We need a hand-driven digital burette that screws straight onto a reagent bottle. Teaching and quality labs lose time refilling glass burettes and misreading them. One fill should deliver 50 mL, shown to 0.01 mL and right to 0.1 mL at full volume. Refilling should take ten seconds at most. After that people work in single drops of 0.05 mL, so give them at least 0.5 mm of finger travel per drop and no more than 10 N at the fingers. They must be able to clear bubbles without wasting titrant, and nothing may dribble when they let go. The outlet should move at least 60 mm in and out and 60 mm up and down, and take a 10 N push.

It has to fit GL 45 bottles (45 x 4 thread) of different depths and face any way once tightened. We'll ship it with a bottle for light-sensitive titrants. That one has a 38-430 neck: 37.5 mm thread, 4.23 pitch, 24 mm from rim to shoulder. It should hold enough for 25 fills. Complete with the empty bottle and parked, stay under 1.25 kg, 500 mm high, 270 deep and 125 wide. Liquids are watery and alcoholic titrants, acids and bases up to 1 mol/L, no hydrofluoric acid, at 15 to 40 C. It gets wiped, not sterilised, but users must be able to open it when crystals form. It runs on batteries any shop sells. Someone will force the drive with the outlet capped, so allow for 1 N m by hand.

Plan on 10,000 a year. We have our own machine shop, assembly and calibration room, and the usual outside suppliers for plastics, rubber, glass, castings, sheet metal, springs and electronics.

## Design

**What a drop and a fill ask for**

A 50 mL fill and a 0.05 mL drop differ by a thousand to one, and the same fingers make both. The reading is finer still, at 0.01 mL. The worst load is 1 N m against a capped outlet. The liquid may touch only glass, fluoropolymers and a few proven exceptions.

**Bore against height**

A piston in a glass cylinder stands above the bottle. I choose a 32 mm bore and 63 mm stroke: π/4 × 32² × 63 = 50.7 mL. A 25 mm bore would need 103 mm of stroke. That adds 40 mm of cylinder and 40 mm of rod above it, taking the instrument from 447 to about 527 mm, over the limit. A 40 mm bore is shorter, but 0.01 mL becomes 8 µm of travel instead of 12.4 µm, and the same pressure loads the drive 56 % more.

The cylinder is borosilicate with a 2 mm wall. The piston is PTFE, with an O-ring behind its lip, on the dry side, to spread it.

**From fingers to piston**

Two 50 mm handwheels turn a cross shaft. A 17-tooth pinion drives a 37-tooth wheel, whose shaft carries a 17-tooth, module 0.7 pinion in the rod's rack. One turn moves the piston π × 11.9 × 17/37 = 17.2 mm, or 13.8 mL, so a fill takes 3.7 turns. A drop is 1.3 degrees, or 0.57 mm at the rim.

Putting the rack pinion directly on the wheel shaft saves two gears but gives 0.26 mm per drop. Getting 17.2 mm per turn from one pinion needs about 8 teeth of this module, which would be badly undercut. A screw would need a 17 mm lead and a right-angle drive.

At 1 N m the rack sees 1,000 × 37/17 / 5.95 = 366 N. Over the piston that is 4.5 bar, and the glass sees 0.45 × 16/2 = 3.6 MPa of hoop stress. If one tooth takes everything, the brass rack pinion sees 366/(11 × 0.7 × 0.30) = 158 MPa.

**Measure the piston, not the wheels**

Counting wheel turns is cheap in parts but includes gear play. Rack and pinion teeth are each thinned by 0.05 mm, so that mesh alone hides 0.1 mm, or 0.08 mL. I therefore put a magnetic strip on the rod, to be read directly by a sensor that isn't in the model yet. The gear frame guides the rod and also holds the circuit board beside the strip, so flexing of the housing is not read as volume. Rod and frame are PPS-GF40 for stiffness.

**Filling and holding back**

Two ball valves do the switching without the user. Suction lifts a 6 mm glass ball on the inlet; delivery lifts a 4 mm ball on the outlet. A hand-turned filling valve would have to be remembered at every refill.

The outlet spring is compressed 1.5 mm at 0.08 N/mm, giving 0.12 N on a 6.3 mm² seat: 0.19 bar. The liquid under the raised piston stands 170 mm above the lowest tip, which is only 0.017 bar. The spring is wetted, so it is platinum-iridium. The valve block and selector body are PFA.

For bubbles, a PTFE taper plug sends liquid to the tip or, after a quarter turn, back into the bottle. A parallel plug would loosen as PTFE creeps. This one tapers 1 in 10 and a spring outside the liquid draws it up.

**Reaching the flask**

A slide runs 70 mm out of a hollow arm, and a guide tube drops 75.8 mm through the slide's eye. Foam pads and an O-ring hold the settings. Jointed arms would also reach, but would need clamping at each joint. The hose rises in a free loop that follows both movements. A 10 N push down at full reach puts under 2 MPa into the arm's ASA box where the lever's hole cuts it.

**Bottle and neck**

The collar is a GL 45 nut, and the head turns in an O-ring inside it. An adapter suits the 38-430 neck. The telescoping pick-up tube reaches the floor of our bottle and over 100 mm deeper.

The amber bottle is 110 mm across and holds about 1.58 L, of which 1.40 L lies above the tube's normal setting. Its wall is 3 mm: one more millimetre over some 78,000 mm² adds about 190 g and breaks the mass limit.

**Making 10,000 a year**

- Housing, arm, wheels, keys and structural pieces are injection moulded. They need draft and even walls, with side cores for catches. The housing splits at the wheel shaft.
- Caps, collar, retaining ring and adapter need unscrewing moulds.
- PTFE cannot be injection moulded, so piston and plug are turned, then drilled, and the plug is milled.
- Gears are turned, broached and hobbed; shafts are turned and ground.
- The cylinder is tube shrunk on a mandrel, which leaves the bore clear. The bottle is blown and annealed.
- Tubes are extruded FEP; panel, lens, key seal and pads are die-cut.

Bought parts are the balls, valve spring, O-rings, magnetic strip, display, switches, screws, clips and two AAA cells, which give 3 V.

**Order of assembly**

1. Fit ring, locking slide and piston rod to the sleeve, then gear frame, shafts and gears.
2. Fit window, panel, keys and board to the front shell; screw it to the frame and add the battery case.
3. Build the selector with its valve, and the arm with slide, guide and hose.
4. Fit collar, filling valve and cylinder to the block. Plug in the selector, drop the arm holder over both flanges, then add arm and lever.
5. Lower the head onto the cylinder and tighten the retaining ring.
6. Add cells, rear shell, vent cap, wheels and tubes. Calibrate by weighing water.

**Check against the brief**

- 50 mL per fill: met, 50.7 mL.
- 0.01 mL shown: four digits suffice, but the board is drawn without its sensor and processor, which must be added before release; resolving 12.4 µm on 2.5 mm magnetic poles is to be tested.
- Within 0.1 mL: to be tested. Calibration removes the mean bore error, not variation along the glass.
- Ten-second refill: 3.7 turns; to be tested.
- Finger travel per drop: met, 0.57 mm.
- 10 N at the fingers: an estimated 135 N mm gives 5.4 N at the wheels; to be tested. The selector's lever is gripped 28 mm off its axis and takes about 11 × 20/28 = 7.9 N to start; at 20 mm it would take 11 N and slightly miss.
- Bubbles cleared without waste: met as far as the selector; missed beyond it. Air in the hose has to be flushed out at the tip, and the hose holds π × 1.5² × 400 = 2.8 mL. A selector at the tip would cure it, but hangs a valve and a return hose on the slide: does the buyer want that, or may a bubble in the hose cost up to 2.8 mL?
- No dribble: met for static head, 0.19 against 0.017 bar; seat leakage to be tested.
- Outlet travel: met, 70 and 75.8 mm.
- 10 N push: missed when the instrument stands free, since it tips first. With the bottle held, the arm's box takes it: 2 MPa, or 6 at the hole's edge, against some 40 for ASA; slide, guide and catches are to be tested, and a push along a setting can shift it as far as its stop, just as the hand does that sets it. The guide gives at an estimated 7 N: may it, or does the buyer want a lock?
- GL 45, 38-430 and free aim: met; both threads match, the adapter ends 0.8 mm above the shoulder, and the swivel has no stops.
- Bottle depth: met from about 180 to 325 mm below the rim; shorter bottles need the tubes cut.
- 25 fills: met, 27.
- Mass and size: met without the foot, about 1,150 g and 447 × 242 × 110 mm.
- Titrants and temperature: materials chosen to suit; soak tests to come.
- Light: met in the amber bottle; missed in the cylinder and the hose: the clear windows and the milky tube must be tinted.
- Wiping: to be tested on housing and keys.
- Opening for crystals: met for the cylinder and filling valve; missed for the outlet valve, whose pressed-in seat shuts its ball in, so it can only be flushed or soaked. That seat must pull out by hand and seal on a ring of its own; whether the 7 mm spigot has room for one is to be worked out. A tool stowed in the rear shell undoes the ring and filling valve, and drawing the locking slide lets the head wind off.
- Shop batteries: met.
- 1 N m, capped: to be tested. The rod's shoulder pushes the piston, and the frame screws, the block's cup thread, the hose barbs and the cap's seat share the load path. Pulling up a stuck piston instead loads its short PTFE thread to 366/(π × 12 × 3.8 × 0.75) = 3.4 MPa.

One weak spot stays open: the plug climbs as it wears, 0.1 mm for each 0.01 mm off its diameter, which in time carries its cross hole past the ports. When it must be replaced is to be worked out before release. Two I can't accept. The outlet seat's press fit is also its seal, so as drawn it needs tight moulding: 0.04 to 0.20 mm of interference. And the instrument is light for its height: with the bottle empty, a one-sided push of little more than 1 N at the top of a wheel tips it, as does about 2 N down on the extended tip. The bottle must be gripped by a foot fixed to the bench, to be worked out for other GL 45 bottles as well as ours, for a wheel forced with 1 N m, which is 40 N at its rim, for 10 N at the extended tip, and within the 1,250 − 1,150 = 100 g and the 125 − 110 = 15 mm of width that the limits leave. The model that follows still lacks this foot, the removable outlet seat, the sensor and processor, and the tint of windows and hose, and can't be released without them. Until then users must pinch the wheels and steady the bottle when they adjust the arm.

design.py (build123d, millimetres) builds the pieces and their assembly, and ends with product, the parts list, where each made piece names the folder of its shop programs. Its other words: bodies: what moves as one, the first standing still; joins: how the copies of a body hold; joints: a tree, each at 0 in the pose drawn; stops: copies that meet at the end of a range; couples: gears, screws, belts and cables; followers: pushed along until they touch; springs: their two ends; cables: drawn only; order: each copy with the way it comes from, and how far; show: about six seconds of the product at work; slings: cloth or cord fast to two bodies; bends: pressed aside as the other moves; in_place: wound, tied or threaded where it sits; limbs: a latch, tab or flap that bends as part of its piece; yearly: how many are made in a year; spec: the ratings, loads, sizes and flows of such a product; aside: pushed off its place meanwhile; tolerances: datums, sizes and fits that matter, by piece. Part 1 of 3:

FILE: design.py
"""Digital bottle-top burette, 50 mL, on its reagent bottle."""
from functools import cache
from math import acos, cos, degrees, pi, radians, sin, sqrt, tan

from build123d import *


# Heights count from the housing's lower edge, except those of the bottle.
HEAD_Z = 238
DRAFT = 0.7
SLOPE = tan(radians(DRAFT))
GRIP, HOSE_GRIP, SEAT_GRIP = 0.08, 0.3, 0.025  # interference on the diameter: hard plastics, hoses and caps, reamed brass on ground steel
SQUEEZED = 0.8  # what is left of an O-ring's cord in its gland
CUT, KEEP = Mode.SUBTRACT, Mode.INTERSECT
BASE = (Align.CENTER, Align.CENTER, Align.MIN)

# Bottle, adapter and collar
BOTTLE_R, BOTTLE_WALL, SHOULDER, RIM = 55, 3, 201.5, 225.5
NECK_D, NECK_PITCH, NECK_BORE = 37.5, 4.23, 28.5  # 38-430 neck and cap
GL45_D, GL45_PITCH, GL45_BORE = 45, 4, 30  # GL 45
BOTTLE_FLOOR = 7
BOTTLE_OUT = [(0, 4), (26, 4, 20), (38, 0, 14), (BOTTLE_R, 0, 12), (BOTTLE_R, SHOULDER, 34), (NECK_D / 2, SHOULDER, 1.5), (NECK_D / 2, RIM)]
BOTTLE_IN = [(0, BOTTLE_FLOOR), (26.5, BOTTLE_FLOOR, 23), (38.5, BOTTLE_WALL, 11), (BOTTLE_R - BOTTLE_WALL, BOTTLE_WALL, 9),
             (BOTTLE_R - BOTTLE_WALL, SHOULDER - BOTTLE_WALL, 31), (NECK_BORE / 2, SHOULDER - BOTTLE_WALL, 6), (NECK_BORE / 2, RIM + 1)]
ADAPTER_LOW, ADAPTER_FLANGE, SEAT = -35.7, -32.5, -8.5
COLLAR_R, COLLAR_LOW, COLLAR_RIBS, COLLAR_LIP = 27, -32, -28, -4.5
SWIVEL_R, SWIVEL_CORD, SWIVEL_GLAND, SWIVEL_STEP, SWIVEL_BARB = 18.6, 2, 2.7, -6.5, 0.45

# Valve block and cylinder
BORE, STROKE, GLASS_D, FLOOR, GLASS_TOP = 32, 63, 36, 20, 94
BLOCK_NECK, CUP_D, CUP_PITCH, CUP_THREAD, CUP_RIM = 15, 46, 1.5, 26, 33
CUP_CORD, GLAND_LOW, GLAND_TOP, SEAL_CORD, GLAND_L, LEAD_IN = 2.5, 23, 26.3, 1.5, 2.6, 0.5
CUP_KEY = (4, 2.5)  # width and depth of the notch that the sleeve is keyed in
OUT_H, BACK_H, VENT_H, SIDE_Y, PORT = 15.5, 6, 11, 11, 2.4
SOCKET_Y, BLOCK_FRONT, BLOCK_BACK, OUT_D, BACK_D = -21.5, -28, 23, 7, 4.5
FLANGE_W, FLANGE_T, FLANGE_TOP, FLANGE_PLAY = 17.6, 3.3, 22, 0.05  # block and selector meet in two such flanges
VALVE_D, VALVE_PITCH, VALVE_TOP, VALVE_THREAD, VALVE_HEX, VALVE_SHOULDER = 12, 1, 7, (-4.5, 1.2), 9, (15, 2)
VALVE_TAP, SEAL_BORE, SEAL_T = 7.2, 7, SQUEEZED * SEAL_CORD
NIPPLE, THROAT, NIPPLE_CREST = (-22, -12), 1.7, 6.6
SEAT_BORE, SEAT_FLANGE, SEAT_L = 5.1, 0.8, 2.6  # the discharge valve's seat
SPIGOT_END = SOCKET_Y - 0.2 - SEAT_FLANGE
IN_BALL, IN_APEX, OUT_BALL, OUT_APEX = 6, -2.1, 4, SPIGOT_END - 0.6
IN_BALL_H, OUT_BALL_Y = IN_APEX + IN_BALL / sqrt(2), OUT_APEX - OUT_BALL / sqrt(2)
IN_LIFT, OUT_LIFT = VALVE_TOP - sqrt(IN_BALL ** 2 - PORT ** 2) / 2 - IN_BALL_H, 1
SPRING_D, SPRING_WIRE, SPRING_L, SPRING_FREE = 3.6, 0.25, 10, 11.5
SPRING_Y = OUT_BALL_Y - sqrt(OUT_BALL ** 2 - (SPRING_D - 2 * SPRING_WIRE) ** 2) / 2
VENT_D, VENT_DEPTH, VENT_SEAT, VENT_L = 8, 13, 26, 14
HOSE_D, HOSE_WALL = 4, 0.5
FILL_TUBE, INNER_TUBE, RETURN_TUBE = (7.5, 0.75, 170), (5.7, 0.75, 165), (HOSE_D, HOSE_WALL, 70)  # diameter, wall, length
INNER_LOW, TUBE_LAP = BOTTLE_FLOOR + 20 - HEAD_Z, 6
BARB = [(HOSE_D / 2 - HOSE_WALL + proud, along) for proud, along in ((0.1, 0), (0.08, 3.3), (0.22, 3.3), (-0.05, 5.4))]  # radius, length: for the titrating tube

# Piston and drive
PISTON_H, PISTON_FLOOR, STUD_D, STUD_PITCH, STUD_L, ROD_CORE = 7, 1.7, 12, 1, 4.8, 17  # the rod's stud screws into the piston
KEY_X, KEY_D, KEY_DRILL, KEY_HOLES, LOCK_RING_D = 8.3, 1.6, 2.6, 16, 18.6
LIP_BORE, LIP_CORD, LIP_FLOOR = 26, 2, 1.6
ROD_H, ROD_L, ROD_W, ROD_FRONT, ROD_BOSS, ROD_LUG = FLOOR + PISTON_H, 108.5, 12, -5, 15.5, 6.5
SCALE_SIZE, SCALE_LOW, SCALE_SUNK = (6, 1.2, 75), 33.5, 0.2
CATCH_X, CATCH_FRONT = 7.2, -2.7  # the rod's upper lugs
SLEEVE_LOW, SLEEVE_FLANGE, SLIDE_H, FRAME_H, BASE_T, FRAME_TOP = CUP_RIM + 0.4, 35.5, ROD_H + ROD_LUG + STROKE, 98.5, 2.5, 126.5
BASE_SCREWS, EAR_SCREWS, EAR_Y = [(0, -12.8), (0, 12.8)], [(-23, 116), (23, 116)], -7.5
GUIDE_FACE, TAB_X, TAB_TOP = ROD_FRONT - 0.1, (21, 28), 134.5
FORK, FORK_CATCH, FORK_BARB, FORK_LUG, UNLOCK = 10, -10, 0.6, (4, 7), 4
FINGER_T, FINGER_ROOT = 1.4, CATCH_FRONT - 1.2  # the fork ends in two sprung fingers
PILOT, CLEAR, BOSS = 2.3, 3.2, 5.8  # for tapping screws 2.9
SEAM, AXLE_H, SHAFT_D, LAY_D, JOURNAL_D, PLAY, SLIP = 7, 106, 5, 6, 4, 0.05, 0.03  # bearings are PLAY over, shafts SLIP under
FLATS = {SHAFT_D: 2, LAY_D: 2.25}  # from the axis
MODULE, RACK_MODULE, PINION_Z, WHEEL_Z, BACKLASH = 0.6, 0.7, 17, 37, 0.05
LAY_H, RACK_R = AXLE_H + MODULE * (PINION_Z + WHEEL_Z) / 2, RACK_MODULE * PINION_Z / 2
BEARINGS = [(AXLE_H, SHAFT_D + PLAY), (LAY_H, LAY_D + PLAY)]
CLIP, PLUG_CLIP = (4, 9, 0.7), (7, 14, 0.9)  # DIN 6799: groove, outside, thickness
GEAR_X, GEAR_W, RACK_PINION_W, CHEEKS, CHEEK_T, CHEEK_TOP = 10.15, 6.6, 14.3, (8.65, 18.25), 2.5, 128.5
CROSS_L, LAY_L, HUB_D, HUB_BORE, HUB_L = 100, 40, 10, 3.9, 8
WHEEL_TURN = degrees(STROKE / RACK_R) * WHEEL_Z / PINION_Z
WHEEL_D, WHEEL_X, WHEEL_W, WHEEL_DOME = 50, 34, 17, 2.8

# Housing. Rows: height, half width, front, back, fullness of the front half
WALL, TOP = 2.4, 203
SHELL = [(-3, 26.3, -27.2, 26.8, 0.57), (21, 28.5, -30.5, 28.5, 0.57), (44, 30.3, -34, 29.5, 0.58), (67, 31.4, -37.3, 30.2, 0.58), (90, 32.1, -40.6, 30.5, 0.58),
         (113, 32.6, -42.6, 30.5, 0.62), (136, 33, -42.6, 30.4, 0.72), (158, 33.5, -42, 30, 0.82), (180, 33.9, -41, 29.4, 0.9), (TOP, 34, -40, 28.4, 0.92)]
ROOF = {-1: 7, 1: 2}  # fall of the top, to the front and to the back
FACE = Plane((0, -42, 102), (1, 0, 0), (0, -cos(radians(12)), sin(radians(12))))
CROWN = Plane((0, SEAM, TOP), (1, 0, 0), (0, -sin(radians(ROOF[-1])), cos(radians(ROOF[-1]))))
PANEL_T, PANEL_EDGE = 0.5, [(0, 1.3), (5.5, 3.7), (11.3, 12), (20, 34), (25.4, 54), (27.8, 66), (29.4, 78), (29.8, 87), (29, 92), (25.5, 95), (14, 96.5), (0, 96.8)]
LCD_V, LCD_WINDOW, LENS_T = 72.2, (39, 22), 1
KEY_SPOTS, KEY_OVAL, KEY_BACK, KEY_TRAVEL = [(-9.3, 140.6), (9.3, 140.6)], (4.9, 8.3), -28, 0.3
KEY_FREE = 0.3  # between a key's stem and its switch
CROWN_OVAL, CLEAR_OVAL, PEG_X, PEG_D, KEY_SEAL_T, FOAM_T, STEM_D = (22, 16), (13, 8.5), 16.5, 2.5, 1.4, 2, 3.4
CLEAR_FLANGE = (2.1, 2.9)
CROWN_HOLES = [(0, STEM_D + 0.3), (-PEG_X, PEG_D), (PEG_X, PEG_D)]
WINDOWS = {-1: (34, 37, 65.5, -27), 1: (28, 37, 65.5, 22.5)}  # width, height, middle, where the clips catch
HOOKS_H, HOOK_ROOT, HOOK_X = (AXLE_H - 14, AXLE_H + 14), 28, WHEEL_X - 0.5 - WALL
LAP, LAP_LOW = 2, 134  # the front shell's lip under the rear shell, round the electronics
TOOL_Y, TOOL_H, TOOL_T, TOOL_PEG = 20.6, 150, 2.6, 3.5

# Electronics
BOARD_Y, BOARD_T, BOARD_W, BOARD_LOW, BOARD_TOP = -6.6, 1.6, 57, 127, 195.6
BOARD_SCREWS = [(x * s, h) for x, h in ((24.5, 131), (10.5, 191.6)) for s in (-1, 1)]
LCD_PINS, WIRE_PINS = [(2.54 * (k - 1.5), 179) for k in range(4)], [(-9, 184), (9, 184)]
SWITCH_H, SHELF_DROP = 4.3, 11
CELL_X, CELL_Y, CELL_H, CELL_L, WELL, CASE_Y = 19.5, 7.6, 163.5, 44.3, (55, 14.8), (3, 4.6)
WELL_TOP = CELL_Y  # half of each cell stands out of its well, for the fingers
CONTACT_T, CONTACT_W, CONTACT_R, CONTACT_TAIL, CONTACT_LOW = 0.3, 5, 1.2, 2, 2.5
CONTACT_RUN = [12.7, (30, CONTACT_R + CONTACT_T / 2), 3.1, (-60, CONTACT_R + CONTACT_T / 2), 2]
CONTACT_GAP = 42.4  # between the free crests; LR03 cells are 43.3 to 44.5 long
CONTACT_FOOT = CONTACT_GAP / 2 + CONTACT_T / 2 + 2 * CONTACT_RUN[1][1] * (1 - cos(radians(CONTACT_RUN[1][0]))) + CONTACT_RUN[2] * sin(radians(CONTACT_RUN[1][0]))

# Arm and titrating tube
ARM_ROOT, ARM_NOSE, ARM_WALL, ARM_TOP, ARM_HALF, ARM_TAPER = -34, -170.5, 2, 37.5, 13.5, 6
PLUG_Y, PLUG_D, PLUG_TAPER, PLUG_LOW, PLUG_NECK, PLUG_TOP, BARREL_D = -49, 11, 0.1, 3, 20.5, 34.4, 15
PLUG_STEM, STEM_FLAT, SOCKET_D, SOCKET_LOW = 9, 3.1, 12.4, 28.8
CROSS_HOLE_H = OUT_H - 0.7  # the plug is drawn where it first touches; its spring lifts this hole into line with the ports
PLUG_SPRING, PLUG_SPRING_FREE = (12, 1.2, 6.5), 10.2  # diameter, wire, fitted length
LEVER_H, LEVER_R, LEVER_L = 38.3, 8.75, 32
LUG, CHEEK_X, CHEEK_Y, CATCH_Y = (5, 2.7), BARREL_D / 2 + 0.3, -52, -54
GUIDE_Y, GUIDE_D, GUIDE_LOW, GUIDE_TOP, GUIDE_RIM, TIP_THREAD, TIP_PITCH = -179, 7.5, 0.5, 106, 1.2, 9.5, 1.5
EYE_R, EYE_LOW, EYE_TOP, BAR_W, BAR_LOW, BAR_TOP, RIB_END, REACH = 7.75, 8, 29, 9.8, 10.4, 24.9, -146, 70
ROOF_END, TAIL_ROOT, EYE_BORE = -105, -87, GUIDE_D + 0.2
RING_BORE, RING_CORD, RING_H, RING_GROOVE, PAD, PAD_Y = 7, 1.5, 18, 2, (12, 8), -156  # what keeps guide and slide set
TIP_H, TIP_L, CAP_LOW, STRAP_H, STRAP_T, STRAP_Y, STRAP_START = GUIDE_LOW, 12, -13.5, 1.3, 0.9, -73, -9
HOSE_START, TIP_CONE = (-57.5, OUT_H), -3.2
HOSE_RUN = [8.3, (45, 25), 6, (47.5, 45), 82.3, (-129.5, 30)]  # straights, and bends as (angle, radius)
STRAP_RUN = [4, (130, 33), (9, 100), 31.6, (-49, 14), 2.5]


def outline(points, plane=Plane.XY):
    """A face through (u, v) points; a third number rounds that corner."""
    face = Face(Wire.make_polygon([p[:2] for p in points]))
    for u, v, r in (p for p in points if len(p) > 2):
        face = face.fillet_2d(r, [face.vertices().sort_by_distance((u, v))[0]])
    return plane * face


def turned(*points, on=Plane.XY):
    """The (radius, height) outline, revolved about the plane's normal."""
    return on * Solid.revolve(outline(points, Plane.XZ), 360, Axis.Z)


def post(d, start, end, on=Plane.XY, draft=0):
    """A round post along the plane's normal, d at its start and narrowing by its draft."""
    return turned((0, start), (d / 2, start), (d / 2 - abs(end - start) * tan(radians(draft)), end), (0, end), on=on)


def drilled(d, depth):
    """A blind hole along z that ends in the drill's point."""
    return turned((0, 0), (d / 2, 0), (d / 2, depth), (0, depth + 0.3 * d))


def slab(x, y, z):
    """A box between three pairs of limits."""
    low, high = zip(*map(sorted, (x, y, z)))
    return Pos(low) * Solid.make_box(*(b - a for a, b in zip(low, high)))


def rib(x, z, root, tip):
    """A slab along y that tapers from its root to its tip."""
    ends = [(root, 0), (tip, abs(tip - root) * SLOPE)]
    (x0, x1), (z0, z1) = sorted(x), sorted(z)
    return Solid.make_loft([Wire.make_polygon([(x0 + e, y, z0 + e), (x1 - e, y, z0 + e), (x1 - e, y, z1 - e), (x0 + e, y, z1 - e)]) for y, e in ends], True)


def fin(x, y, root, tip):
    """A slab along z that tapers from its root to its tip."""
    return Rot(90, 0, 0) * rib(x, [-v for v in y], root, tip)


def across(points, x0, x1):
    """The (y, z) outline, drawn out from x0 to x1."""
    return Solid.extrude(outline(points, Plane.YZ.offset(x0)), (x1 - x0, 0, 0))


def aft(x, z, y=0):
    """The plane whose normal runs toward the back through x, z."""
    return Plane((x, y, z), (1, 0, 0), (0, 1, 0))


def oval(size, start, end, on=Plane.XY, draft=0):
    """An elliptic post, with its half axes at its start."""
    ends = [Pos(0, 0, z) * Wire.make_ellipse(*(a - abs(z - start) * tan(radians(draft)) for a in size)) for z in (start, end)]
    return on * (Solid.make_loft(ends, True) if draft else Solid.extrude(Face(ends[0]), (0, 0, end - start)))


def run(start, heading, moves):
    """A path of straights and (angle, radius) bends in the XY plane."""
    at, way, edges = Vector(start), Vector(1, 0).rotate(Axis.Z, heading), []
    for move in moves:
        if isinstance(move, tuple):
            angle, r = move
            end = at + way.rotate(Axis.Z, angle / 2) * 2 * r * sin(radians(abs(angle) / 2))
            edges.append(Edge.make_tangent_arc(at, way, end))
            way = way.rotate(Axis.Z, angle)
        else:
            end = at + way * move
            edges.append(Edge.make_line(at, end))
        at = end
    return Wire(edges)


ARM_PLANE = Plane((0, 0, 0), (0, -1, 0), (-1, 0, 0))  # u runs out along the arm, v up


def grooves(r, low, high, count, d=1.4, depth=0.55):
    """Cutters for the grip grooves of a drafted rim, r at its low end."""
    with PolarLocations(r + d / 2 - depth, count, 180 / count) as places:
        return [place * post(d, low, high, draft=-DRAFT) for place in places.locations]


def tube(d, wall, length):
    with BuildPart() as part:
        with BuildSketch():
            Circle(d / 2)
            Circle(d / 2 - wall, mode=CUT)
        extrude(amount=length)
    return part.part


def make_o_ring(bore, cord):
    with BuildPart() as part:
        Torus((bore + cord) / 2, cord / 2)
    return part.part


def make_e_clip(groove, outside, t):
    with BuildPart() as part:
        with BuildSketch():
            Circle(outside / 2)
            Circle(groove / 2, mode=CUT)
            Rectangle(outside, 0.82 * groove, align=(Align.MIN, Align.CENTER), mode=CUT)
        extrude(amount=t)
    return part.part


def hose_socket(mouth, bottom, on):
    """Cutter for a socket whose bead grips a hose; it opens toward the plane's underside."""
    r, bead = (HOSE_D - HOSE_GRIP) / 2 + 0.07, (HOSE_D - HOSE_GRIP) / 2
    return turned((0, mouth - 6), (r + 0.2, mouth - 6), (r + 0.2, mouth), (bead, mouth + 1.5), (bead, mouth + 2), (r, mouth + 2.3), (r, bottom), (0, bottom), on=on)


# ---------------------------------------------------------------- bottle and collar

def make_bottle():
    with BuildPart() as part:
        add(turned(*BOTTLE_OUT, (0, RIM)))
        add(turned(*BOTTLE_IN, (0, RIM + 1)), mode=CUT)
    return part.part


def make_bottle_adapter():
    """GL 45 outside, 38-430 inside."""
    rim, r = RIM - HEAD_Z, NECK_D / 2
    with BuildPart() as part:
        add(turned((r + 1.2, ADAPTER_LOW), (25, ADAPTER_LOW), (25.4, ADAPTER_LOW + 0.8), (25.3, ADAPTER_FLANGE), (GL45_D / 2, ADAPTER_FLANGE), (GL45_D / 2, SEAT - 1),
                   (GL45_D / 2 - 1, SEAT), (GL45_BORE / 2, SEAT), (GL45_BORE / 2, rim), (r, rim), (r, ADAPTER_LOW + 1.2)))
        with PolarLocations(22.4, 6):  # dimples that hold it while the core unscrews
            add(post(2.4, ADAPTER_LOW, ADAPTER_LOW + 1.2, draft=3), mode=CUT)
    return part.part


def make_collar():
    """GL 45 union nut."""
    with BuildPart() as part:
        add(turned((GL45_D / 2 + 0.6, COLLAR_LOW), (25.2, COLLAR_LOW, 0.8), (25.5, COLLAR_RIBS - 0.8), (COLLAR_R, COLLAR_RIBS), (COLLAR_R - 0.3, -3.6), (23, -0.2),
                   (SWIVEL_R + 0.25, -0.2), (SWIVEL_R + 0.18, COLLAR_LIP), (GL45_D / 2, COLLAR_LIP, 0.8), (GL45_D / 2, COLLAR_LOW + 0.6)))
        add(grooves(COLLAR_R, COLLAR_RIBS - 1, 0.5, 54, 1.7, 0.7), mode=CUT)
    return part.part


def make_swivel_ring():
    """The collar clamps it on the rim. The block stands on it and turns in its O-ring, which seals the bottle and keeps the head's aim."""
    gland = BLOCK_NECK + SQUEEZED * SWIVEL_CORD
    with BuildPart() as part:
        add(turned((BLOCK_NECK + 1, SEAT), (21.6, SEAT), (21.5, COLLAR_LIP), (SWIVEL_R, COLLAR_LIP), (SWIVEL_R - 0.06, 0), (gland + 0.3, 0), (gland + 0.02, -LEAD_IN), (gland - 0.01, -SWIVEL_GLAND),
                   (BLOCK_NECK + 0.5, -SWIVEL_GLAND), (BLOCK_NECK + 0.12, -SWIVEL_GLAND - 1), (BLOCK_NECK + 0.08, SWIVEL_STEP), (BLOCK_NECK + 0.9, SWIVEL_STEP)))
    return part.part


# ---------------------------------------------------------------- liquid path

def flanges(low, play=0):
    """The flanges of block and selector, face to face. They taper upward and to both sides."""
    def section(h):
        w, t = FLANGE_W / 2 + play - h * SLOPE, FLANGE_T + play - h * SLOPE
        return Wire.make_polygon([(s * x, BLOCK_FRONT + s * (t - abs(x) * SLOPE), h) for s in (1, -1) for x in (-w, 0, w)])
    return Solid.make_loft([section(low), section(FLANGE_TOP)], True)


def cup_key(play):
    return fin((-CUP_KEY[0] / 2 - play, CUP_KEY[0] / 2 + play), (19.2 - 10 * play, 22 + 20 * play), SLEEVE_LOW, CUP_RIM - CUP_KEY[1] - 4 * play)


def make_valve_block(tapped=True):
    glass, gland, low, under, barb = GLASS_D / 2 + 0.1, GLASS_D / 2 + SQUEEZED * CUP_CORD, SEAT + 0.3, FLOOR - 3, SWIVEL_STEP - 0.08
    with BuildPart() as part:
        add(turned((0, 0), (SWIVEL_R, 0), (CUP_D / 2, 0.3), (CUP_D / 2, 2.6), (21, 5), (21, FLOOR), (22, GLAND_LOW), (22, CUP_THREAD - 1), (CUP_D / 2, CUP_THREAD), (CUP_D / 2, CUP_RIM), (0, CUP_RIM)))
        for s in (-1, 1):  # the waist is cored out to a web and three ribs
            room = Solid.extrude(outline([(s * 1.2, 2.8), (s * 30, 2.4), (s * 30, under + 0.4), (s * 1.2, under)], Plane.XZ.offset(30)), (0, 60, 0))
            add(room - [Rot(0, 0, -90) * rib((y - 1.4, y + 1.4), (0, FLOOR), 0, s * 31) for y in (-SIDE_Y, 0, SIDE_Y)], mode=CUT)
        add(turned((12.7, low), (BLOCK_NECK - 0.1, low), (BLOCK_NECK + SWIVEL_BARB, low + 1), (BLOCK_NECK + SWIVEL_BARB, barb), (BLOCK_NECK, barb), (BLOCK_NECK, 1), (12.5, 1)))
        add(turned((0, VALVE_THREAD[0]), (8.1, VALVE_THREAD[0]), (8.2, 0), (8.2, VALVE_TOP + 1), (5.4, VALVE_TOP + 4), (5.4, FLOOR), (0, FLOOR)))
        add(post(6.6, 1, low, Plane((0, -SIDE_Y, 0)), DRAFT))
        for y, start, end in ((-SIDE_Y, 1, BACK_H + 2.8), (-SIDE_Y, OUT_H - 2.8, FLOOR - 1), (SIDE_Y, 1, VENT_H)):
            add(post(6.2, start, end, Plane((0, y, 0))))
        add([flanges(0.3) & slab((-20, 20), (BLOCK_FRONT, 0), (0, 30)), slab((-1.2, 1.2), (BLOCK_FRONT, -20), (0.4, OUT_H))])
        for h, d in ((OUT_H, OUT_D), (BACK_H, BACK_D)):
            add([post(d + 4.8, BLOCK_FRONT, BLOCK_FRONT + GLAND_L + 1.4, aft(0, h)), post(d + 3.6, BLOCK_FRONT, SOCKET_Y + 1.8, aft(0, h)), post(5.6, SOCKET_Y, -SIDE_Y, aft(0, h))])
        add(turned((0, 4), (5, 7.2), (VENT_D / 2 + 2, 10), (VENT_D / 2 + 2, BLOCK_BACK), (0, BLOCK_BACK), on=aft(0, VENT_H)))
        add([turned((0, FLOOR), (glass, FLOOR), (glass, GLAND_LOW), (gland, GLAND_LOW), (gland, GLAND_TOP - 0.4), (gland + 0.3, CUP_RIM), (0, CUP_RIM)), cup_key(0.08)], mode=CUT)
        for passages in block_cores().values():
            add(passages, mode=CUT)
        if tapped:
            add([post(VENT_D, BLOCK_BACK - VENT_DEPTH, BLOCK_BACK, aft(0, VENT_H)), post(VALVE_D, VALVE_THREAD[0], VALVE_THREAD[0] + VALVE_TAP)], mode=CUT)
    return part.part


def block_cores():
    """The block's passages, by the side on which they open. The filling valve's socket ends in the groove for its seal."""
    front, back, bore = Plane((0, -SIDE_Y, 0)), Plane((0, SIDE_Y, 0)), (VALVE_D - VALVE_PITCH) / 2
    slot = Solid.extrude_taper(outline([(x * 2.6, y * PORT / 2, 1) for x, y in ((-1, -1), (1, -1), (1, 1), (-1, 1))], Plane.XY.offset(VALVE_TOP)), (0, 0, FLOOR), -DRAFT)
    valve = turned((0, VALVE_THREAD[0]), (bore, VALVE_THREAD[0]), (bore - 0.12, VALVE_TOP + SEAL_T), (SEAL_BORE / 2, VALVE_TOP + SEAL_T), (SEAL_BORE / 2, VALVE_TOP), (0, VALVE_TOP))
    socket = lambda d: [(0, -40), (d / 2 + SEAL_T + 0.3, -40), (d / 2 + SEAL_T + 0.3, BLOCK_FRONT), (d / 2 + SEAL_T, BLOCK_FRONT + LEAD_IN), (d / 2 + SEAL_T, BLOCK_FRONT + GLAND_L),
                        (d / 2 + 0.1, BLOCK_FRONT + GLAND_L), (d / 2 + 0.06, SOCKET_Y), (PORT / 2, SOCKET_Y), (PORT / 2, -SIDE_Y), (0, -SIDE_Y)]
    return {"top": [slot, post(PORT + 0.2, OUT_H - PORT / 2 - 0.2, FLOOR + 1, front, -DRAFT)],
            "bottom": [valve, hose_socket(SEAT + 0.3, -2, front), post(3, -3, BACK_H + PORT / 2 + 0.3, front, DRAFT), post(3, -1, VENT_H, back, DRAFT)],
            "front": [turned(*socket(d), on=aft(0, h)) for h, d in ((OUT_H, OUT_D), (BACK_H, BACK_D))],
            "back": [Plane((0, BLOCK_BACK + 6, VENT_H), z_dir=(0, -1, 0)) * drilled(6.8, VENT_DEPTH + 8)]}


def make_filling_valve():
    """Its shoulder lands on the block when the seal has its squeeze."""
    (low, high), (shoulder, t), crest, chamber = VALVE_THREAD, VALVE_SHOULDER, NIPPLE_CREST / 2, IN_BALL / 2 + 0.6
    barbs = [(r, NIPPLE[0] + up) for up in (3.5, 7) for r in (crest, crest - 0.22)]
    with BuildPart() as part:
        add(turned((0, NIPPLE[0]), (crest - 0.5, NIPPLE[0]), *barbs, (crest - 0.12, low - t), (shoulder / 2, low - t), (shoulder / 2, low), (VALVE_D / 2, low), (VALVE_D / 2, high),
                   (5.3, high + 0.7), (5.23, VALVE_TOP), (0, VALVE_TOP)))
        with BuildSketch(Plane.XY.offset(low - t)):
            RegularPolygon(VALVE_HEX / 2, 6, major_radius=False)
        extrude(amount=NIPPLE[1] - low + t, taper=DRAFT)
        add(turned((0, NIPPLE[0]), (2, NIPPLE[0]), (THROAT, IN_APEX + THROAT), (chamber, IN_APEX + chamber), (chamber + 0.07, VALVE_TOP), (0, VALVE_TOP)), mode=CUT)
    return part.part


def make_discharge_seat():
    """Pressed into the selector's spigot, it shuts ball and spring in."""
    r, apex = (SEAT_BORE + GRIP) / 2, SPIGOT_END - OUT_APEX
    with BuildPart() as part:
        add(turned((1.1, -SEAT_FLANGE), (OUT_D / 2 - 0.2, -SEAT_FLANGE), (OUT_D / 2 - 0.2, 0), (r, 0), (r, SEAT_L - 0.3), (r - 0.15, SEAT_L), (SEAT_L - apex, SEAT_L), (1, apex + 1)))
    return part.part


def make_ball(d):
    with BuildPart() as part:
        Sphere(d / 2)
    return part.part


def make_valve_spring():
    return tube(SPRING_D, SPRING_WIRE, SPRING_L)


def make_filling_tube():
    return tube(*FILL_TUBE)


def make_tube_gland():
    """One ring grips the filling tube's end; the other seals on the inner tube and keeps its length."""
    outer, inner = (FILL_TUBE[0] - HOSE_GRIP) / 2, (INNER_TUBE[0] - HOSE_GRIP) / 2
    with BuildPart() as part:
        add(turned((inner, -1), (inner, -2), (inner + 0.3, -3), (inner + 1.2, -3), (outer + 1.2, -1), (outer + 1.1, TUBE_LAP), (outer + 0.3, TUBE_LAP), (outer, 2.5), (outer, 0), (inner + 0.3, 0)))
    return part.part


def make_inner_tube():
    return tube(*INNER_TUBE)


def make_return_tube():
    return tube(*RETURN_TUBE)


def make_cylinder():
    with BuildPart() as part:
        add(tube(GLASS_D, (GLASS_D - BORE) / 2, GLASS_TOP - FLOOR))
        rims = part.edges().filter_by(GeomType.CIRCLE).group_by(Axis.Z)
        chamfer([rims[-1].sort_by(SortBy.RADIUS)[0], rims[0].sort_by(SortBy.RADIUS)[-1]], LEAD_IN)  # for the piston, and for the O-ring
    return part.part


LIP_R, RELIEF_R, RELIEF_W = (BORE + GRIP) / 2, STUD_D / 2 + 0.1, 1.5
PISTON = [(15.2, PISTON_H), (15.7, PISTON_H - 0.5), (15.7, 4.4), (LIP_R, 3.8), (LIP_R, 2.6), (15.8, 0)]


def make_piston():
    with BuildPart() as part:
        add(turned((0, PISTON_H), *PISTON, (0, 0)))
        add([post(STUD_D, PISTON_FLOOR, PISTON_H), post(2 * RELIEF_R, PISTON_FLOOR, PISTON_FLOOR + RELIEF_W)], mode=CUT)  # threaded socket and its relief
        add(Pos(0, 0, LIP_FLOOR) * tube(LIP_BORE + 2 * SQUEEZED * LIP_CORD, SQUEEZED * LIP_CORD, PISTON_H), mode=CUT)  # its O-ring spreads the lip
        with PolarLocations(KEY_X, KEY_HOLES):
            add(Pos(0, 0, PISTON_H) * Rot(180, 0, 0) * drilled(KEY_D, KEY_DRILL), mode=CUT)
    return part.part


def make_lock_ring():
    """Keyed on the rod's flats; its weight keeps its pins in the piston, which then can't unscrew."""
    with BuildPart() as part:
        with BuildSketch():
            Circle(ROD_BOSS / 2 + 0.15)
            Rectangle(ROD_BOSS - 0.75, 20, mode=KEEP)
        bore = extrude(amount=3, mode=Mode.PRIVATE)
        add(post(LOCK_RING_D, 0, 2.2))
        add(bore, mode=CUT)
        add([post(KEY_D - 0.2, 0, -1.9, Plane((x, 0, 0))) for x in (-KEY_X, KEY_X)])
    return part.part


def rod_core():
    """Cutter for the hollow of the rod's foot."""
    return turned((0, -STUD_L), (3.5, -STUD_L), (3.4, 2.5), (2.35, 4.5), (2.2, ROD_CORE), (0, ROD_CORE))


def make_piston_rod():
    pitch, line, m = pi * RACK_MODULE, SEAM - RACK_R, RACK_MODULE
    half = lambda y: pitch / 4 - BACKLASH / 2 - (y - line) * tan(radians(20))
    root, tip = line - 1.25 * m, line + m
    with BuildPart() as part:
        add(turned((0, -STUD_L), (STUD_D / 2 - 0.6, -STUD_L), (STUD_D / 2, 0.6 - STUD_L), (STUD_D / 2, 0), (ROD_BOSS / 2, 0), (ROD_BOSS / 2, ROD_LUG - 1.7), (4.7, ROD_LUG - 0.3),
                   (4.7, ROD_CORE + 0.8), (2, ROD_CORE + 3.8), (0, ROD_CORE + 3.8)))
        add(slab((0.5 - ROD_BOSS / 2, ROD_BOSS / 2 - 0.5), (-9, 9), (-STUD_L, 30)), mode=KEEP)
        add(slab((-9, 9), (SEAM - SHAFT_D / 2 - 0.2, 9), (9, 30)), mode=CUT)  # passes the cross shaft
        add(rib((-ROD_W / 2, ROD_W / 2), (ROD_LUG - 2, ROD_L), root, ROD_FRONT))
        add([rib((-8, 8), (ROD_LUG - 2, ROD_LUG), root, y) for y in (ROD_FRONT + 0.5, 4)])  # lug of the upper stop
        add(rib((-CATCH_X, CATCH_X), (FRAME_H + 0.5 - ROD_H, FRAME_H + 4.5 - ROD_H), root, CATCH_FRONT))  # the head winds off only when the locking slide clears these lugs
        tooth = across([(root, -half(root)), (tip, -half(tip)), (tip, half(tip)), (root, half(root))], 0.5 - ROD_W / 2, ROD_W / 2 - 0.5)
        add([Pos(0, 0, LAY_H - ROD_H + k * pitch) * tooth for k in range(-31, 5)])
        w, t, length = SCALE_SIZE
        add(slab((-w / 2 - 0.1, w / 2 + 0.1), (-9, ROD_FRONT + SCALE_SUNK + t + 0.05), (SCALE_LOW - 0.1, SCALE_LOW + length + 0.1)), mode=CUT)
        add(rib((-3, 3), (ROD_CORE + 4, SCALE_LOW - 2), -6, -2.4), mode=CUT)
        add(rod_core(), mode=CUT)
    return part.part


def make_magnetic_scale():
    with BuildPart() as part:
        Box(*SCALE_SIZE, align=(Align.CENTER, Align.MIN, Align.MIN))
    return part.part


def sleeve_window(side):
    """Cutter for the sight opening at the front (-1) or the back (1)."""
    sections = [outline([(x * (12.5 + e), 65 + z * (22 + e), 3) for x, z in ((-1, -1), (1, -1), (1, 1), (-1, 1))], Plane.XZ.offset(-side * y)) for y, e in ((10, 0), (60, 1))]
    return Solid.make_loft([face.outer_wire() for face in sections], True)


def make_sleeve():
    """It bears on the glass, clear of the cup's rim; its skirt closes the O-ring's gland."""
    with BuildPart() as part:
        add(turned((18.88, GLAND_TOP), (19.8, GLAND_TOP), (19.95, SLEEVE_LOW), (22, SLEEVE_LOW), (22, SLEEVE_FLANGE), (20.75, SLEEVE_FLANGE), (19.85, FRAME_H), (9.7, FRAME_H), (9.6, GLASS_TOP), (18.15, GLASS_TOP)))
        add(cup_key(0) - post(2 * 19.2, 0, FRAME_H))
        tracks = [(FORK + 0.1, (-25, 25)), (FORK + 2.1, (FORK_LUG[0], FORK_LUG[1] + UNLOCK)),  # the locking slide's prongs, their lugs, and their barbs when in and when out
                  (FORK + 1, (-25, FORK_CATCH)), (FORK + 1, (FORK_CATCH + UNLOCK - 2.6, FORK_CATCH + UNLOCK + 0.1))]
        add([slab((s * 5.6, s * half), y, (SLIDE_H - 0.1, 110)) for s in (-1, 1) for half, y in tracks], mode=CUT)
        with Locations(*BASE_SCREWS):
            add(turned((0, GLASS_TOP - 3.5), (BOSS / 2, GLASS_TOP - 3.5), (BOSS / 2 + 0.05, GLASS_TOP + 1), (0, GLASS_TOP + 1)))
            add(post(PILOT, GLASS_TOP - 4, FRAME_H), mode=CUT)
        add([sleeve_window(-1), sleeve_window(1)], mode=CUT)
    return part.part


def make_retaining_ring():
    low, top = CUP_THREAD - 0.5, SLEEVE_FLANGE + 2.5
    with BuildPart() as part:
        add(turned((CUP_D / 2, low), (25.3, low), (25.15, top, 0.8), (20.9, top), (20.9, SLEEVE_FLANGE), (CUP_D / 2, SLEEVE_FLANGE)))
        add(grooves(25.3, low - 1, top + 1, 60), mode=CUT)
    return part.part


def make_vent_cap():
    with BuildPart() as part:
        add(turned((0.9, -VENT_L), (VENT_D / 2 - 0.6, -VENT_L), (VENT_D / 2, 0.6 - VENT_L), (VENT_D / 2, 0), (8, 0), (7.9, 3, 1), (0.9, 3)))
        add(turned((0, -VENT_L), (1.5, -VENT_L), (1.3, -1), (0, -1)), mode=CUT)
        add(slab((-6, 6), (-1.1, 1.1), (1.5, 4)), mode=CUT)  # coin slot
    return part.part


# ---------------------------------------------------------------- drive

def base_top(y):
    return FRAME_H + BASE_T - abs(y - GUIDE_FACE) * SLOPE


def frame_base():
    """All that lies under the drafted top of the frame's base."""
    return across([(-60, 0), (60, 0), *((y, base_top(y)) for y in (60, GUIDE_FACE, -60))], -60, 60)


def cheek(x):
    return rib((x - CHEEK_T / 2, x + CHEEK_T / 2), (FRAME_H + 1, CHEEK_TOP), GUIDE_FACE, SEAM + 5.5)


def make_gear_frame():
    """Its two tabs carry the board at the sensor's height, so that the housing's give is not read as volume."""
    guide, low, half, ear = GUIDE_FACE, FRAME_H, CHEEKS[1] + CHEEK_T / 2, EAR_SCREWS[0][1] - 4.5
    with BuildPart() as part:
        add(post(41, low, low + 5))
        add(frame_base(), mode=KEEP)
        add([slab((-half, half), (EAR_Y, guide), (low, FRAME_TOP)), slab((-TAB_X[1], TAB_X[1]), (EAR_Y, guide), (ear, FRAME_TOP))])
        for s in (-1, 1):
            add([cheek(s * x) for x in CHEEKS])
            add(slab((s * (ROD_W / 2 + 0.15), s * CHEEKS[0]), (guide, CATCH_FRONT - 0.3), (low, FRAME_TOP)))  # guides the rod
            add(slab([s * x for x in TAB_X], (BOARD_Y, guide), (FRAME_TOP, TAB_TOP)))
        add(frame_openings(), mode=CUT)
        add([post(CLEAR, low - 1, low + 4, Plane(at)) for at in BASE_SCREWS], mode=CUT)
        add([post(CLEAR, EAR_Y, guide, aft(*at)) for at in EAR_SCREWS + BOARD_SCREWS[:2]], mode=CUT)
        for h, d in BEARINGS:
            axis = Plane.YZ.shift_origin((0, SEAM, h))
            add([post(d, -half, GEAR_X, axis), post(JOURNAL_D + PLAY, GEAR_X, half, axis)], mode=CUT)
    return part.part


def frame_openings():
    """Cutters for the rod, its upper lugs and the pinion."""
    rod, lugs, high = ROD_W / 2 + 0.15, CATCH_X + 0.15, (FRAME_H - 1, FRAME_H + 3)
    return [slab((-rod, rod), (ROD_FRONT - 0.8, 6), high), slab((-lugs, lugs), (CATCH_FRONT - 0.3, 1), high), slab((GEAR_X - 0.15, GEAR_X + GEAR_W + 0.15), (SEAM - 3.5, SEAM + 3.5), high)]


def make_locking_slide():
    """A fork between the rod's lugs, with a bow round the sleeve. Its barbs click in at both ends of its travel, and its square lugs keep it captive."""
    inner, tip, barb = ROD_W / 2 + 0.4, FORK_CATCH - 3, FORK + FORK_BARB
    with BuildPart() as part:
        with BuildSketch():
            Circle(22.4)
            Circle(19.95, mode=CUT)
            Rectangle(50, 30, align=(Align.CENTER, Align.MIN), mode=KEEP)
            Polygon((inner, 20.5), (inner, CATCH_FRONT - 0.5), (FORK - FINGER_T - 0.5, CATCH_FRONT - 0.5), (FORK - FINGER_T, FINGER_ROOT + 0.1), (FORK - FINGER_T, tip), (FORK, tip), (FORK, FORK_CATCH - 2.4), (barb, FORK_CATCH - 1.2), (barb, FORK_CATCH - 0.35),
                    (FORK, FORK_CATCH), (FORK, FORK_LUG[0]), (FORK + 2, FORK_LUG[0]), (FORK + 2, FORK_LUG[1]), (FORK, FORK_LUG[1]), (FORK, 19), align=None)
            mirror(about=Plane.YZ)
        extrude(amount=FRAME_H - SLIDE_H - 0.1)
    return part.part


def d_section(d, flat):
    """A round with a flat on its +x side."""
    return Face(Wire.make_circle(d / 2)) & outline([(-d, -d), (flat, -d), (flat, d), (-d, d)])


def gear(module, teeth, width, bore):
    """Involute spur gear, 20 degrees; it slips onto the flat of its shaft."""
    pitch = module * teeth / 2
    base, root, tip = pitch * cos(radians(20)), pitch - 1.25 * module, pitch + module
    inv = lambda r: tan(acos(base / r)) - acos(base / r)
    half = lambda r: degrees((pi * module / 2 - BACKLASH) / 2 / pitch + inv(pitch) - inv(max(r, base)))
    spot = lambda r, s, k: Vector(r, 0).rotate(Axis.Z, 360 * k / teeth + s * half(r))
    with BuildPart() as part:
        with BuildSketch():
            with BuildLine():
                for k in range(teeth):
                    for s in (-1, 1):
                        ThreePointArc(*(spot(r, s, k) for r in (max(base, root), pitch, tip)))
                        if base > root:
                            Line(spot(root, s, k), spot(base, s, k))
                    Line(spot(tip, -1, k), spot(tip, 1, k))
                    Line(spot(root, 1, k), spot(root, -1, k + 1))
            make_face()
            add(d_section(bore, FLATS[bore]), mode=CUT)
        extrude(amount=width)
    return part.part


def make_pinion():
    return gear(MODULE, PINION_Z, GEAR_W, SHAFT_D)


def make_gear_wheel():
    return gear(MODULE, WHEEL_Z, GEAR_W, LAY_D)


def make_rack_pinion():
    return gear(RACK_MODULE, PINION_Z, RACK_PINION_W, LAY_D)


# Rounds of the shafts: diameter, from, to. They go in from the left; the shoulder and an E-clip lie between the outer cheeks.
HUB_SEAT_D, HUB_X, INSIDE = HUB_BORE + SEAT_GRIP, CROSS_L / 2 - HUB_L, CHEEKS[1] - CHEEK_T / 2 - 0.1
CROSS_ROUNDS = [(HUB_SEAT_D, -CROSS_L / 2, -HUB_X), (SHAFT_D - SLIP, -HUB_X, INSIDE), (JOURNAL_D - SLIP, INSIDE, HUB_X), (HUB_SEAT_D, HUB_X, CROSS_L / 2)]
LAY_ROUNDS = [(LAY_D - SLIP, -LAY_L / 2, INSIDE), (JOURNAL_D - SLIP, INSIDE, LAY_L / 2)]
CROSS_FLAT, LAY_FLAT = (FLATS[SHAFT_D] - SLIP / 3, GEAR_X - 0.25), (FLATS[LAY_D] - SLIP / 3, -RACK_PINION_W / 2 - 0.25)  # from the axis, and where it begins
CLIP_W = CLIP[2] + 0.05


def shaft(rounds, flat):
    with BuildPart() as part:
        add([post(*seat) for seat in rounds])
        ends = part.edges().filter_by(GeomType.CIRCLE).sort_by(Axis.Z)
        chamfer([ends[0], ends[-1]], 0.3)
        add(slab((flat[0], 5), (-5, 5), (flat[1], INSIDE)), mode=CUT)
        add(Pos(0, 0, -INSIDE) * tube(CLIP[0] + 4, 2, CLIP_W), mode=CUT)
    return part.part


def make_cross_shaft():
    return shaft(CROSS_ROUNDS, CROSS_FLAT)


def make_layshaft():
    return shaft(LAY_ROUNDS, LAY_FLAT)


def make_wheel_hub():
    """Knurled outside."""
    return tube(HUB_D, (HUB_D - HUB_BORE) / 2, HUB_L)


def wheel_body(wall):
    """A drum with a domed end."""
    r, crown = WHEEL_D / 2 - wall, WHEEL_W + WHEEL_DOME - wall
    with BuildPart() as part:
        with BuildSketch(Plane.XZ):
            with BuildLine():
                side = Polyline((1.5, crown), (0, crown), (0, 0), (r, 0), (r - WHEEL_W * SLOPE, WHEEL_W - wall))
                TangentArc(side @ 0, side @ 1, tangent=(1, 0))
            make_face()
        revolve(axis=Axis.Z)
        fillet(part.edges().filter_by(GeomType.CIRCLE).filter_by(lambda e: e.is_closed).sort_by(Axis.Z)[1], 3.2 - wall)
    return part.part


def make_handwheel():
    end = CROSS_L / 2 - WHEEL_X
    with BuildPart() as part:
        add(wheel_body(0))
        add(wheel_body(2.4), mode=CUT)  # hollow and hub
        add(post(HUB_D + 4, WHEEL_W + 1, end - HUB_L, draft=DRAFT))
        add(grooves(WHEEL_D / 2, -1, WHEEL_W + 2, 56), mode=CUT)
        add(post(3.6, WHEEL_W + WHEEL_DOME - 0.3, 30), mode=CUT)  # dimple
        add([post(HUB_D - GRIP, end - 2.5, end), post(HUB_D - GRIP, end - 2.5, 0, draft=-DRAFT), post(HUB_D - 3, 0, end + 1, draft=DRAFT)], mode=CUT)
    return part.part


# ---------------------------------------------------------------- housing

def seam_y(h):
    return SEAM - max(60 - h, 0) ** 2 / 720


def beyond_seam(side):
    """All that lies on that side of the seam between the shells."""
    low, knee, high = (seam_y(-60), -60), (SEAM, 60), (SEAM, 300)
    edges = [Edge.make_bezier(low, (SEAM, 0), knee), *Wire.make_polygon([knee, high, (side * 100, 300), (side * 100, -60), low], close=False).edges()]
    return Solid.extrude(Plane.YZ.offset(-100) * Face(Wire(edges)), (200, 0, 0))


@cache
def skin(side, wall):
    """The front (-1) or rear (1) half of the housing, wall inside its surface, running 1 past the seam."""
    wires = []
    for h, half, front, back, full in SHELL:
        y0, fall = seam_y(h) - side, tan(radians(ROOF[side])) * (max(h, 0) / TOP) ** 2
        w, d, k = half - wall, abs((back if side > 0 else front) - y0) - wall, full if side < 0 else 0.6
        spot = lambda u, v: (u, y0 + side * v, h - wall * (h == TOP) - fall * (v - 1))
        arcs = [Edge.make_bezier(spot(s * w, 0), spot(s * (w - 0.025 * k * d), k * d), spot(s * k * w, d), spot(0, d)) for s in (1, -1)]
        wires.append(Wire([*arcs, Edge.make_line(spot(-w, 0), spot(w, 0))]))
    body = Solid.make_loft(wires)
    return body.fillet(8 - wall, body.faces().sort_by(Axis.Z)[-1].edges().sort_by(SortBy.LENGTH, reverse=side < 0).filter_by(lambda e: abs(e.center().X) > 1))


@cache
def hull(side, wall):
    """The skin with the hubs under the wheels and, in front, the flat for the panel."""
    r = WHEEL_D / 2 - 0.3 - wall
    hub = [(r, -wall), (r + 0.6, -wall - 2), (r + 3.4, -wall - 7), (r + 3.4, -20)] if side < 0 else [(r, -wall), (r - 3.6, -28)]
    with BuildPart() as part:
        add(skin(side, wall))
        if side < 0:
            split(bisect_by=FACE.offset(-wall), keep=Keep.BOTTOM)
        for s in (-1, 1):
            add(turned((0, -wall), *hub, (0, hub[-1][1]), on=Plane((s * (WHEEL_X - 0.5), SEAM, AXLE_H), (0, 0, 1), (s, side * SLOPE, 0))))
    return part.part


def pane_outline(side, grow):
    """Cutter for a window, grown on all sides."""
    w, h, middle, _ = WINDOWS[side]
    corners = [(x * (w / 2 + grow), middle + z * (h / 2 + grow), 3 + grow) for x, z in ((-1, -1), (1, -1), (1, 1), (-1, 1))]
    return Solid.extrude(outline(corners, Plane.XZ.offset(-side * 15)), (0, side * 35, 0))


def axle_hole():
    return post(SHAFT_D + 1, -40, 40, Plane.YZ.shift_origin((0, SEAM, AXLE_H)))


def shell(side):
    """What both shells have: the wall, the window's rebate and the ribs that its clips catch behind."""
    _, h, middle, catch = WINDOWS[side]
    with BuildPart() as part:
        add(hull(side, 0))
        add(hull(side, WALL), mode=CUT)
        for s in (-1, 1):
            edge = middle + s * (h / 2 - 1.2)
            add(rib((-5, 5), (edge, edge + s * 1.8), catch + side * (12 if side < 0 else 8), catch) & skin(side, WALL * 0.7))
        add(pane_outline(side, -1.2), mode=CUT)
        add(pane_outline(side, 0.1) - skin(side, WALL / 2), mode=CUT)
        add(beyond_seam(-side), mode=CUT)
        add(axle_hole(), mode=CUT)
    return part.part


def underside(side):
    return Plane((0, seam_y(0), 0), (1, 0, 0), (0, -side * SLOPE, 1))


def arm_section(y, wall, flare=0):
    """The arm's outline at y, wall inside its surface."""
    t = (ARM_ROOT - y) / (ARM_ROOT - ARM_NOSE)
    step = min(max((t - 0.12) / 0.38, 0), 1)
    half, r = ARM_HALF - ARM_TAPER * t - wall + flare, 6 - 1.8 * t - wall
    low = 0.5 + 1.6 * t + 6.2 * (max(t - 0.25, 0) / 0.75) ** 1.7 + wall - flare
    top = ARM_TOP - 2.1 * t - 8.4 * step ** 2 * (3 - 2 * step) - wall + flare
    return outline([(-half, low, 2.5 - wall), (half, low, 2.5 - wall), (half, top, r), (-half, top, r)], Plane.XZ.offset(-y)).outer_wire()


def panel_outline(grow):
    edge = Edge.make_spline([*PANEL_EDGE, *((-u, v) for u, v in PANEL_EDGE[-2:0:-1])], periodic=True)
    return Face(Wire([Edge.make_spline([edge @ (k / 72) + (edge % (k / 72)).cross(Vector(0, 0, 1)) * grow for k in range(72)], periodic=True)]))


def key_oval(at, grow, start, end, draft=0):
    return oval([a + grow for a in KEY_OVAL], start, end, aft(*at), draft)


def hook_window(s, h):
    return slab((s * (HOOK_X - 1), s * 60), (-5.5, -2), (h - 3.3, h + 3.3))

def nose_opening():
    """Cutter for the recess that comes down over the arm's holder; it is open below, so that the head lifts off."""
    half, top = ARM_HALF - ARM_WALL + 0.05, ARM_TOP - ARM_WALL + 0.05
    section = lambda y, e: outline([(-half - e, -5), (half + e, -5), (half + e, top + e, 4), (-half - e, top + e, 4)], Plane.XZ.offset(-y)).outer_wire()
    return Solid.make_loft([section(ARM_ROOT, 0), section(-18, 0.2)], True)


def lap(wall, start, end):
    """The housing's section at the top of the seam, wall inside its surface, drawn out from y = start to end."""
    section = skin(-1, wall) & outline([(-50, LAP_LOW - wall), (50, LAP_LOW - wall), (50, 250), (-50, 250)], Plane.XZ.offset(-SEAM))
    return Solid.extrude(Pos(0, start - SEAM) * section.faces()[0], (0, end - start, 0))


def make_front_shell(drilled=True):
    with BuildPart() as part:
        add(shell(-1))
        nose = Solid.make_loft([arm_section(ARM_ROOT, 0), Pos(0, 16) * arm_section(ARM_ROOT, 0, 2.4)], True)
        add(nose - skin(-1, WALL * 0.7))
        add(nose_opening(), mode=CUT)
        add(lap(WALL / 2 + 0.05, SEAM - 0.2, SEAM + LAP) - lap(WALL - 0.1, SEAM - 1, SEAM + LAP + 1))
        split(bisect_by=underside(-1), keep=Keep.TOP)
        add(oval(CROWN_OVAL, -6, 0, CROWN) & across([(SEAM - 1, TOP - WALL), (30, TOP - WALL + 0.5), (30, 210), (SEAM - 1, 210)], -30, 30))
        if drilled:
            add([CROWN * Pos(x, 0) * post(d, -4.5, 1) for x, d in CROWN_HOLES], mode=CUT)
        for at, y in [(at, BOARD_Y - BOARD_T) for at in BOARD_SCREWS] + [(at, EAR_Y) for at in EAR_SCREWS]:  # screw bosses
            add(post(BOSS, y, -45, aft(*at), -DRAFT) & hull(-1, WALL * 0.7))
            add(post(PILOT + 0.15, y, -45, aft(*at), 0.6) & hull(-1, WALL + 0.5), mode=CUT)
        add(Solid.extrude(FACE.offset(-PANEL_T) * panel_outline(0.15), FACE.z_dir * 2), mode=CUT)
        for at in KEY_SPOTS:
            add(key_oval(at, 1.55, -40, KEY_BACK, DRAFT).split(FACE.offset(1), Keep.BOTTOM))
            add(key_oval(at, 0.3, KEY_BACK, -40, DRAFT), mode=CUT)
        with BuildSketch(Plane.XZ.offset(18)), Locations((0, FACE.from_local_coords((0, LCD_V, -1)).Z)):
            RectangleRounded(LCD_WINDOW[0] + 3, LCD_WINDOW[1] + 2.8, 1.5)
        extrude(amount=15, mode=CUT)
        add([hook_window(s, h) for s in (-1, 1) for h in HOOKS_H], mode=CUT)
    return part.part


def rear_notches():
    """Cutters for the notch round the crown, and for the slits of the finger tabs."""
    slits = [rib((s * 15, s * 35), (h - 0.65, h + 0.65), 0, seam_y(h) + 8) for s in (-1, 1) for h in (4, 22)]
    return [oval([a + 0.2 for a in CROWN_OVAL], TOP - 6, TOP + 6, Plane((0, SEAM, 0))), *slits]


def make_rear_shell():
    with BuildPart() as part:
        add(shell(1))
        add(post(19.6, BLOCK_BACK + 0.15, 35, aft(0, VENT_H), -DRAFT) & skin(1, WALL * 0.2))
        add([post(16.6, VENT_SEAT, 35, aft(0, VENT_H)), post(VENT_D + 0.4, 20, 35, aft(0, VENT_H))], mode=CUT)
        split(bisect_by=underside(1), keep=Keep.TOP)
        add([*rear_notches(), lap(WALL / 2 - 0.1, SEAM - 1, SEAM + LAP + 0.2)], mode=CUT)
        x = HOOK_X - 0.25  # snap hooks, ramped both ways
        hook = [(x - 1.3, -5.2), (x - 0.3, -5.2), (x + 0.8, -3.1), (x + 0.8, -2.75), (x, -1.95), (x + 0.1, SEAM), (x + 1, SEAM), (x + 0.6, HOOK_ROOT), (x - 1.7, HOOK_ROOT)]
        within = hull(1, WALL * 0.7) + slab((-35, 35), (-10, SEAM + 1), (0, TOP))
        for s in (-1, 1):
            blade = Solid.extrude(outline([(s * u, v) for u, v in hook]), (0, 0, TOP))
            add([blade & rib((-35, 35), (h - 3, h + 3), HOOK_ROOT, -6) & within for h in HOOKS_H])
        r, front, back = (TOOL_PEG + GRIP) / 2, TOOL_Y - TOOL_T / 2, TOOL_Y + TOOL_T / 2  # split, barbed peg of the service tool
        add(turned((0, front - 1.6), (r - 0.3, front - 1.6), (r + 0.22, front - 0.4), (r, front - 0.05), (r, back), (r + 0.4, back), (r + 0.5, 29), (0, 29), on=aft(0, TOOL_H)))
        add(rib((-0.6, 0.6), (TOOL_H - 4, TOOL_H + 4), front - 2, back + 4), mode=CUT)
    return part.part


def clip_room(side, s):
    """The room over the barb of a window's lower (-1) or upper (1) clip; it leaves a flat land on the pane."""
    _, h, middle, catch = WINDOWS[side]
    edge = middle + s * h / 2
    strip = (skin(side, WALL / 2) & slab((-3, 3), (0, side * 60), (edge - s * 1.6, edge))).bounding_box()
    return slab((-3, 3), (catch - side * 0.65, (strip.max if side > 0 else strip.min).Y + side * 0.05), (edge - s * 1.6, edge + s * 30))


def window(side):
    _, h, middle, catch = WINDOWS[side]
    with BuildPart() as part:
        add(pane_outline(side, 0) & skin(side, 0))
        add(skin(side, WALL / 2), mode=CUT)
        for s in (-1, 1):
            add(clip_room(side, s), mode=CUT)  # clips
            edge = middle + s * (h / 2 - 1.3)
            clip = [(50, 0.2), (-0.15, 0), (0.5, 0.7), (0.8, 0.7), (2.2, -0.2), (2.2, -1.1), (50, -1.9)]
            add(across([(side * 50 if u == 50 else catch - side * u, edge + s * (v if u < 50 else v - 0.2)) for u, v in clip], -3, 3) & skin(side, WALL * 0.2))
    return part.part
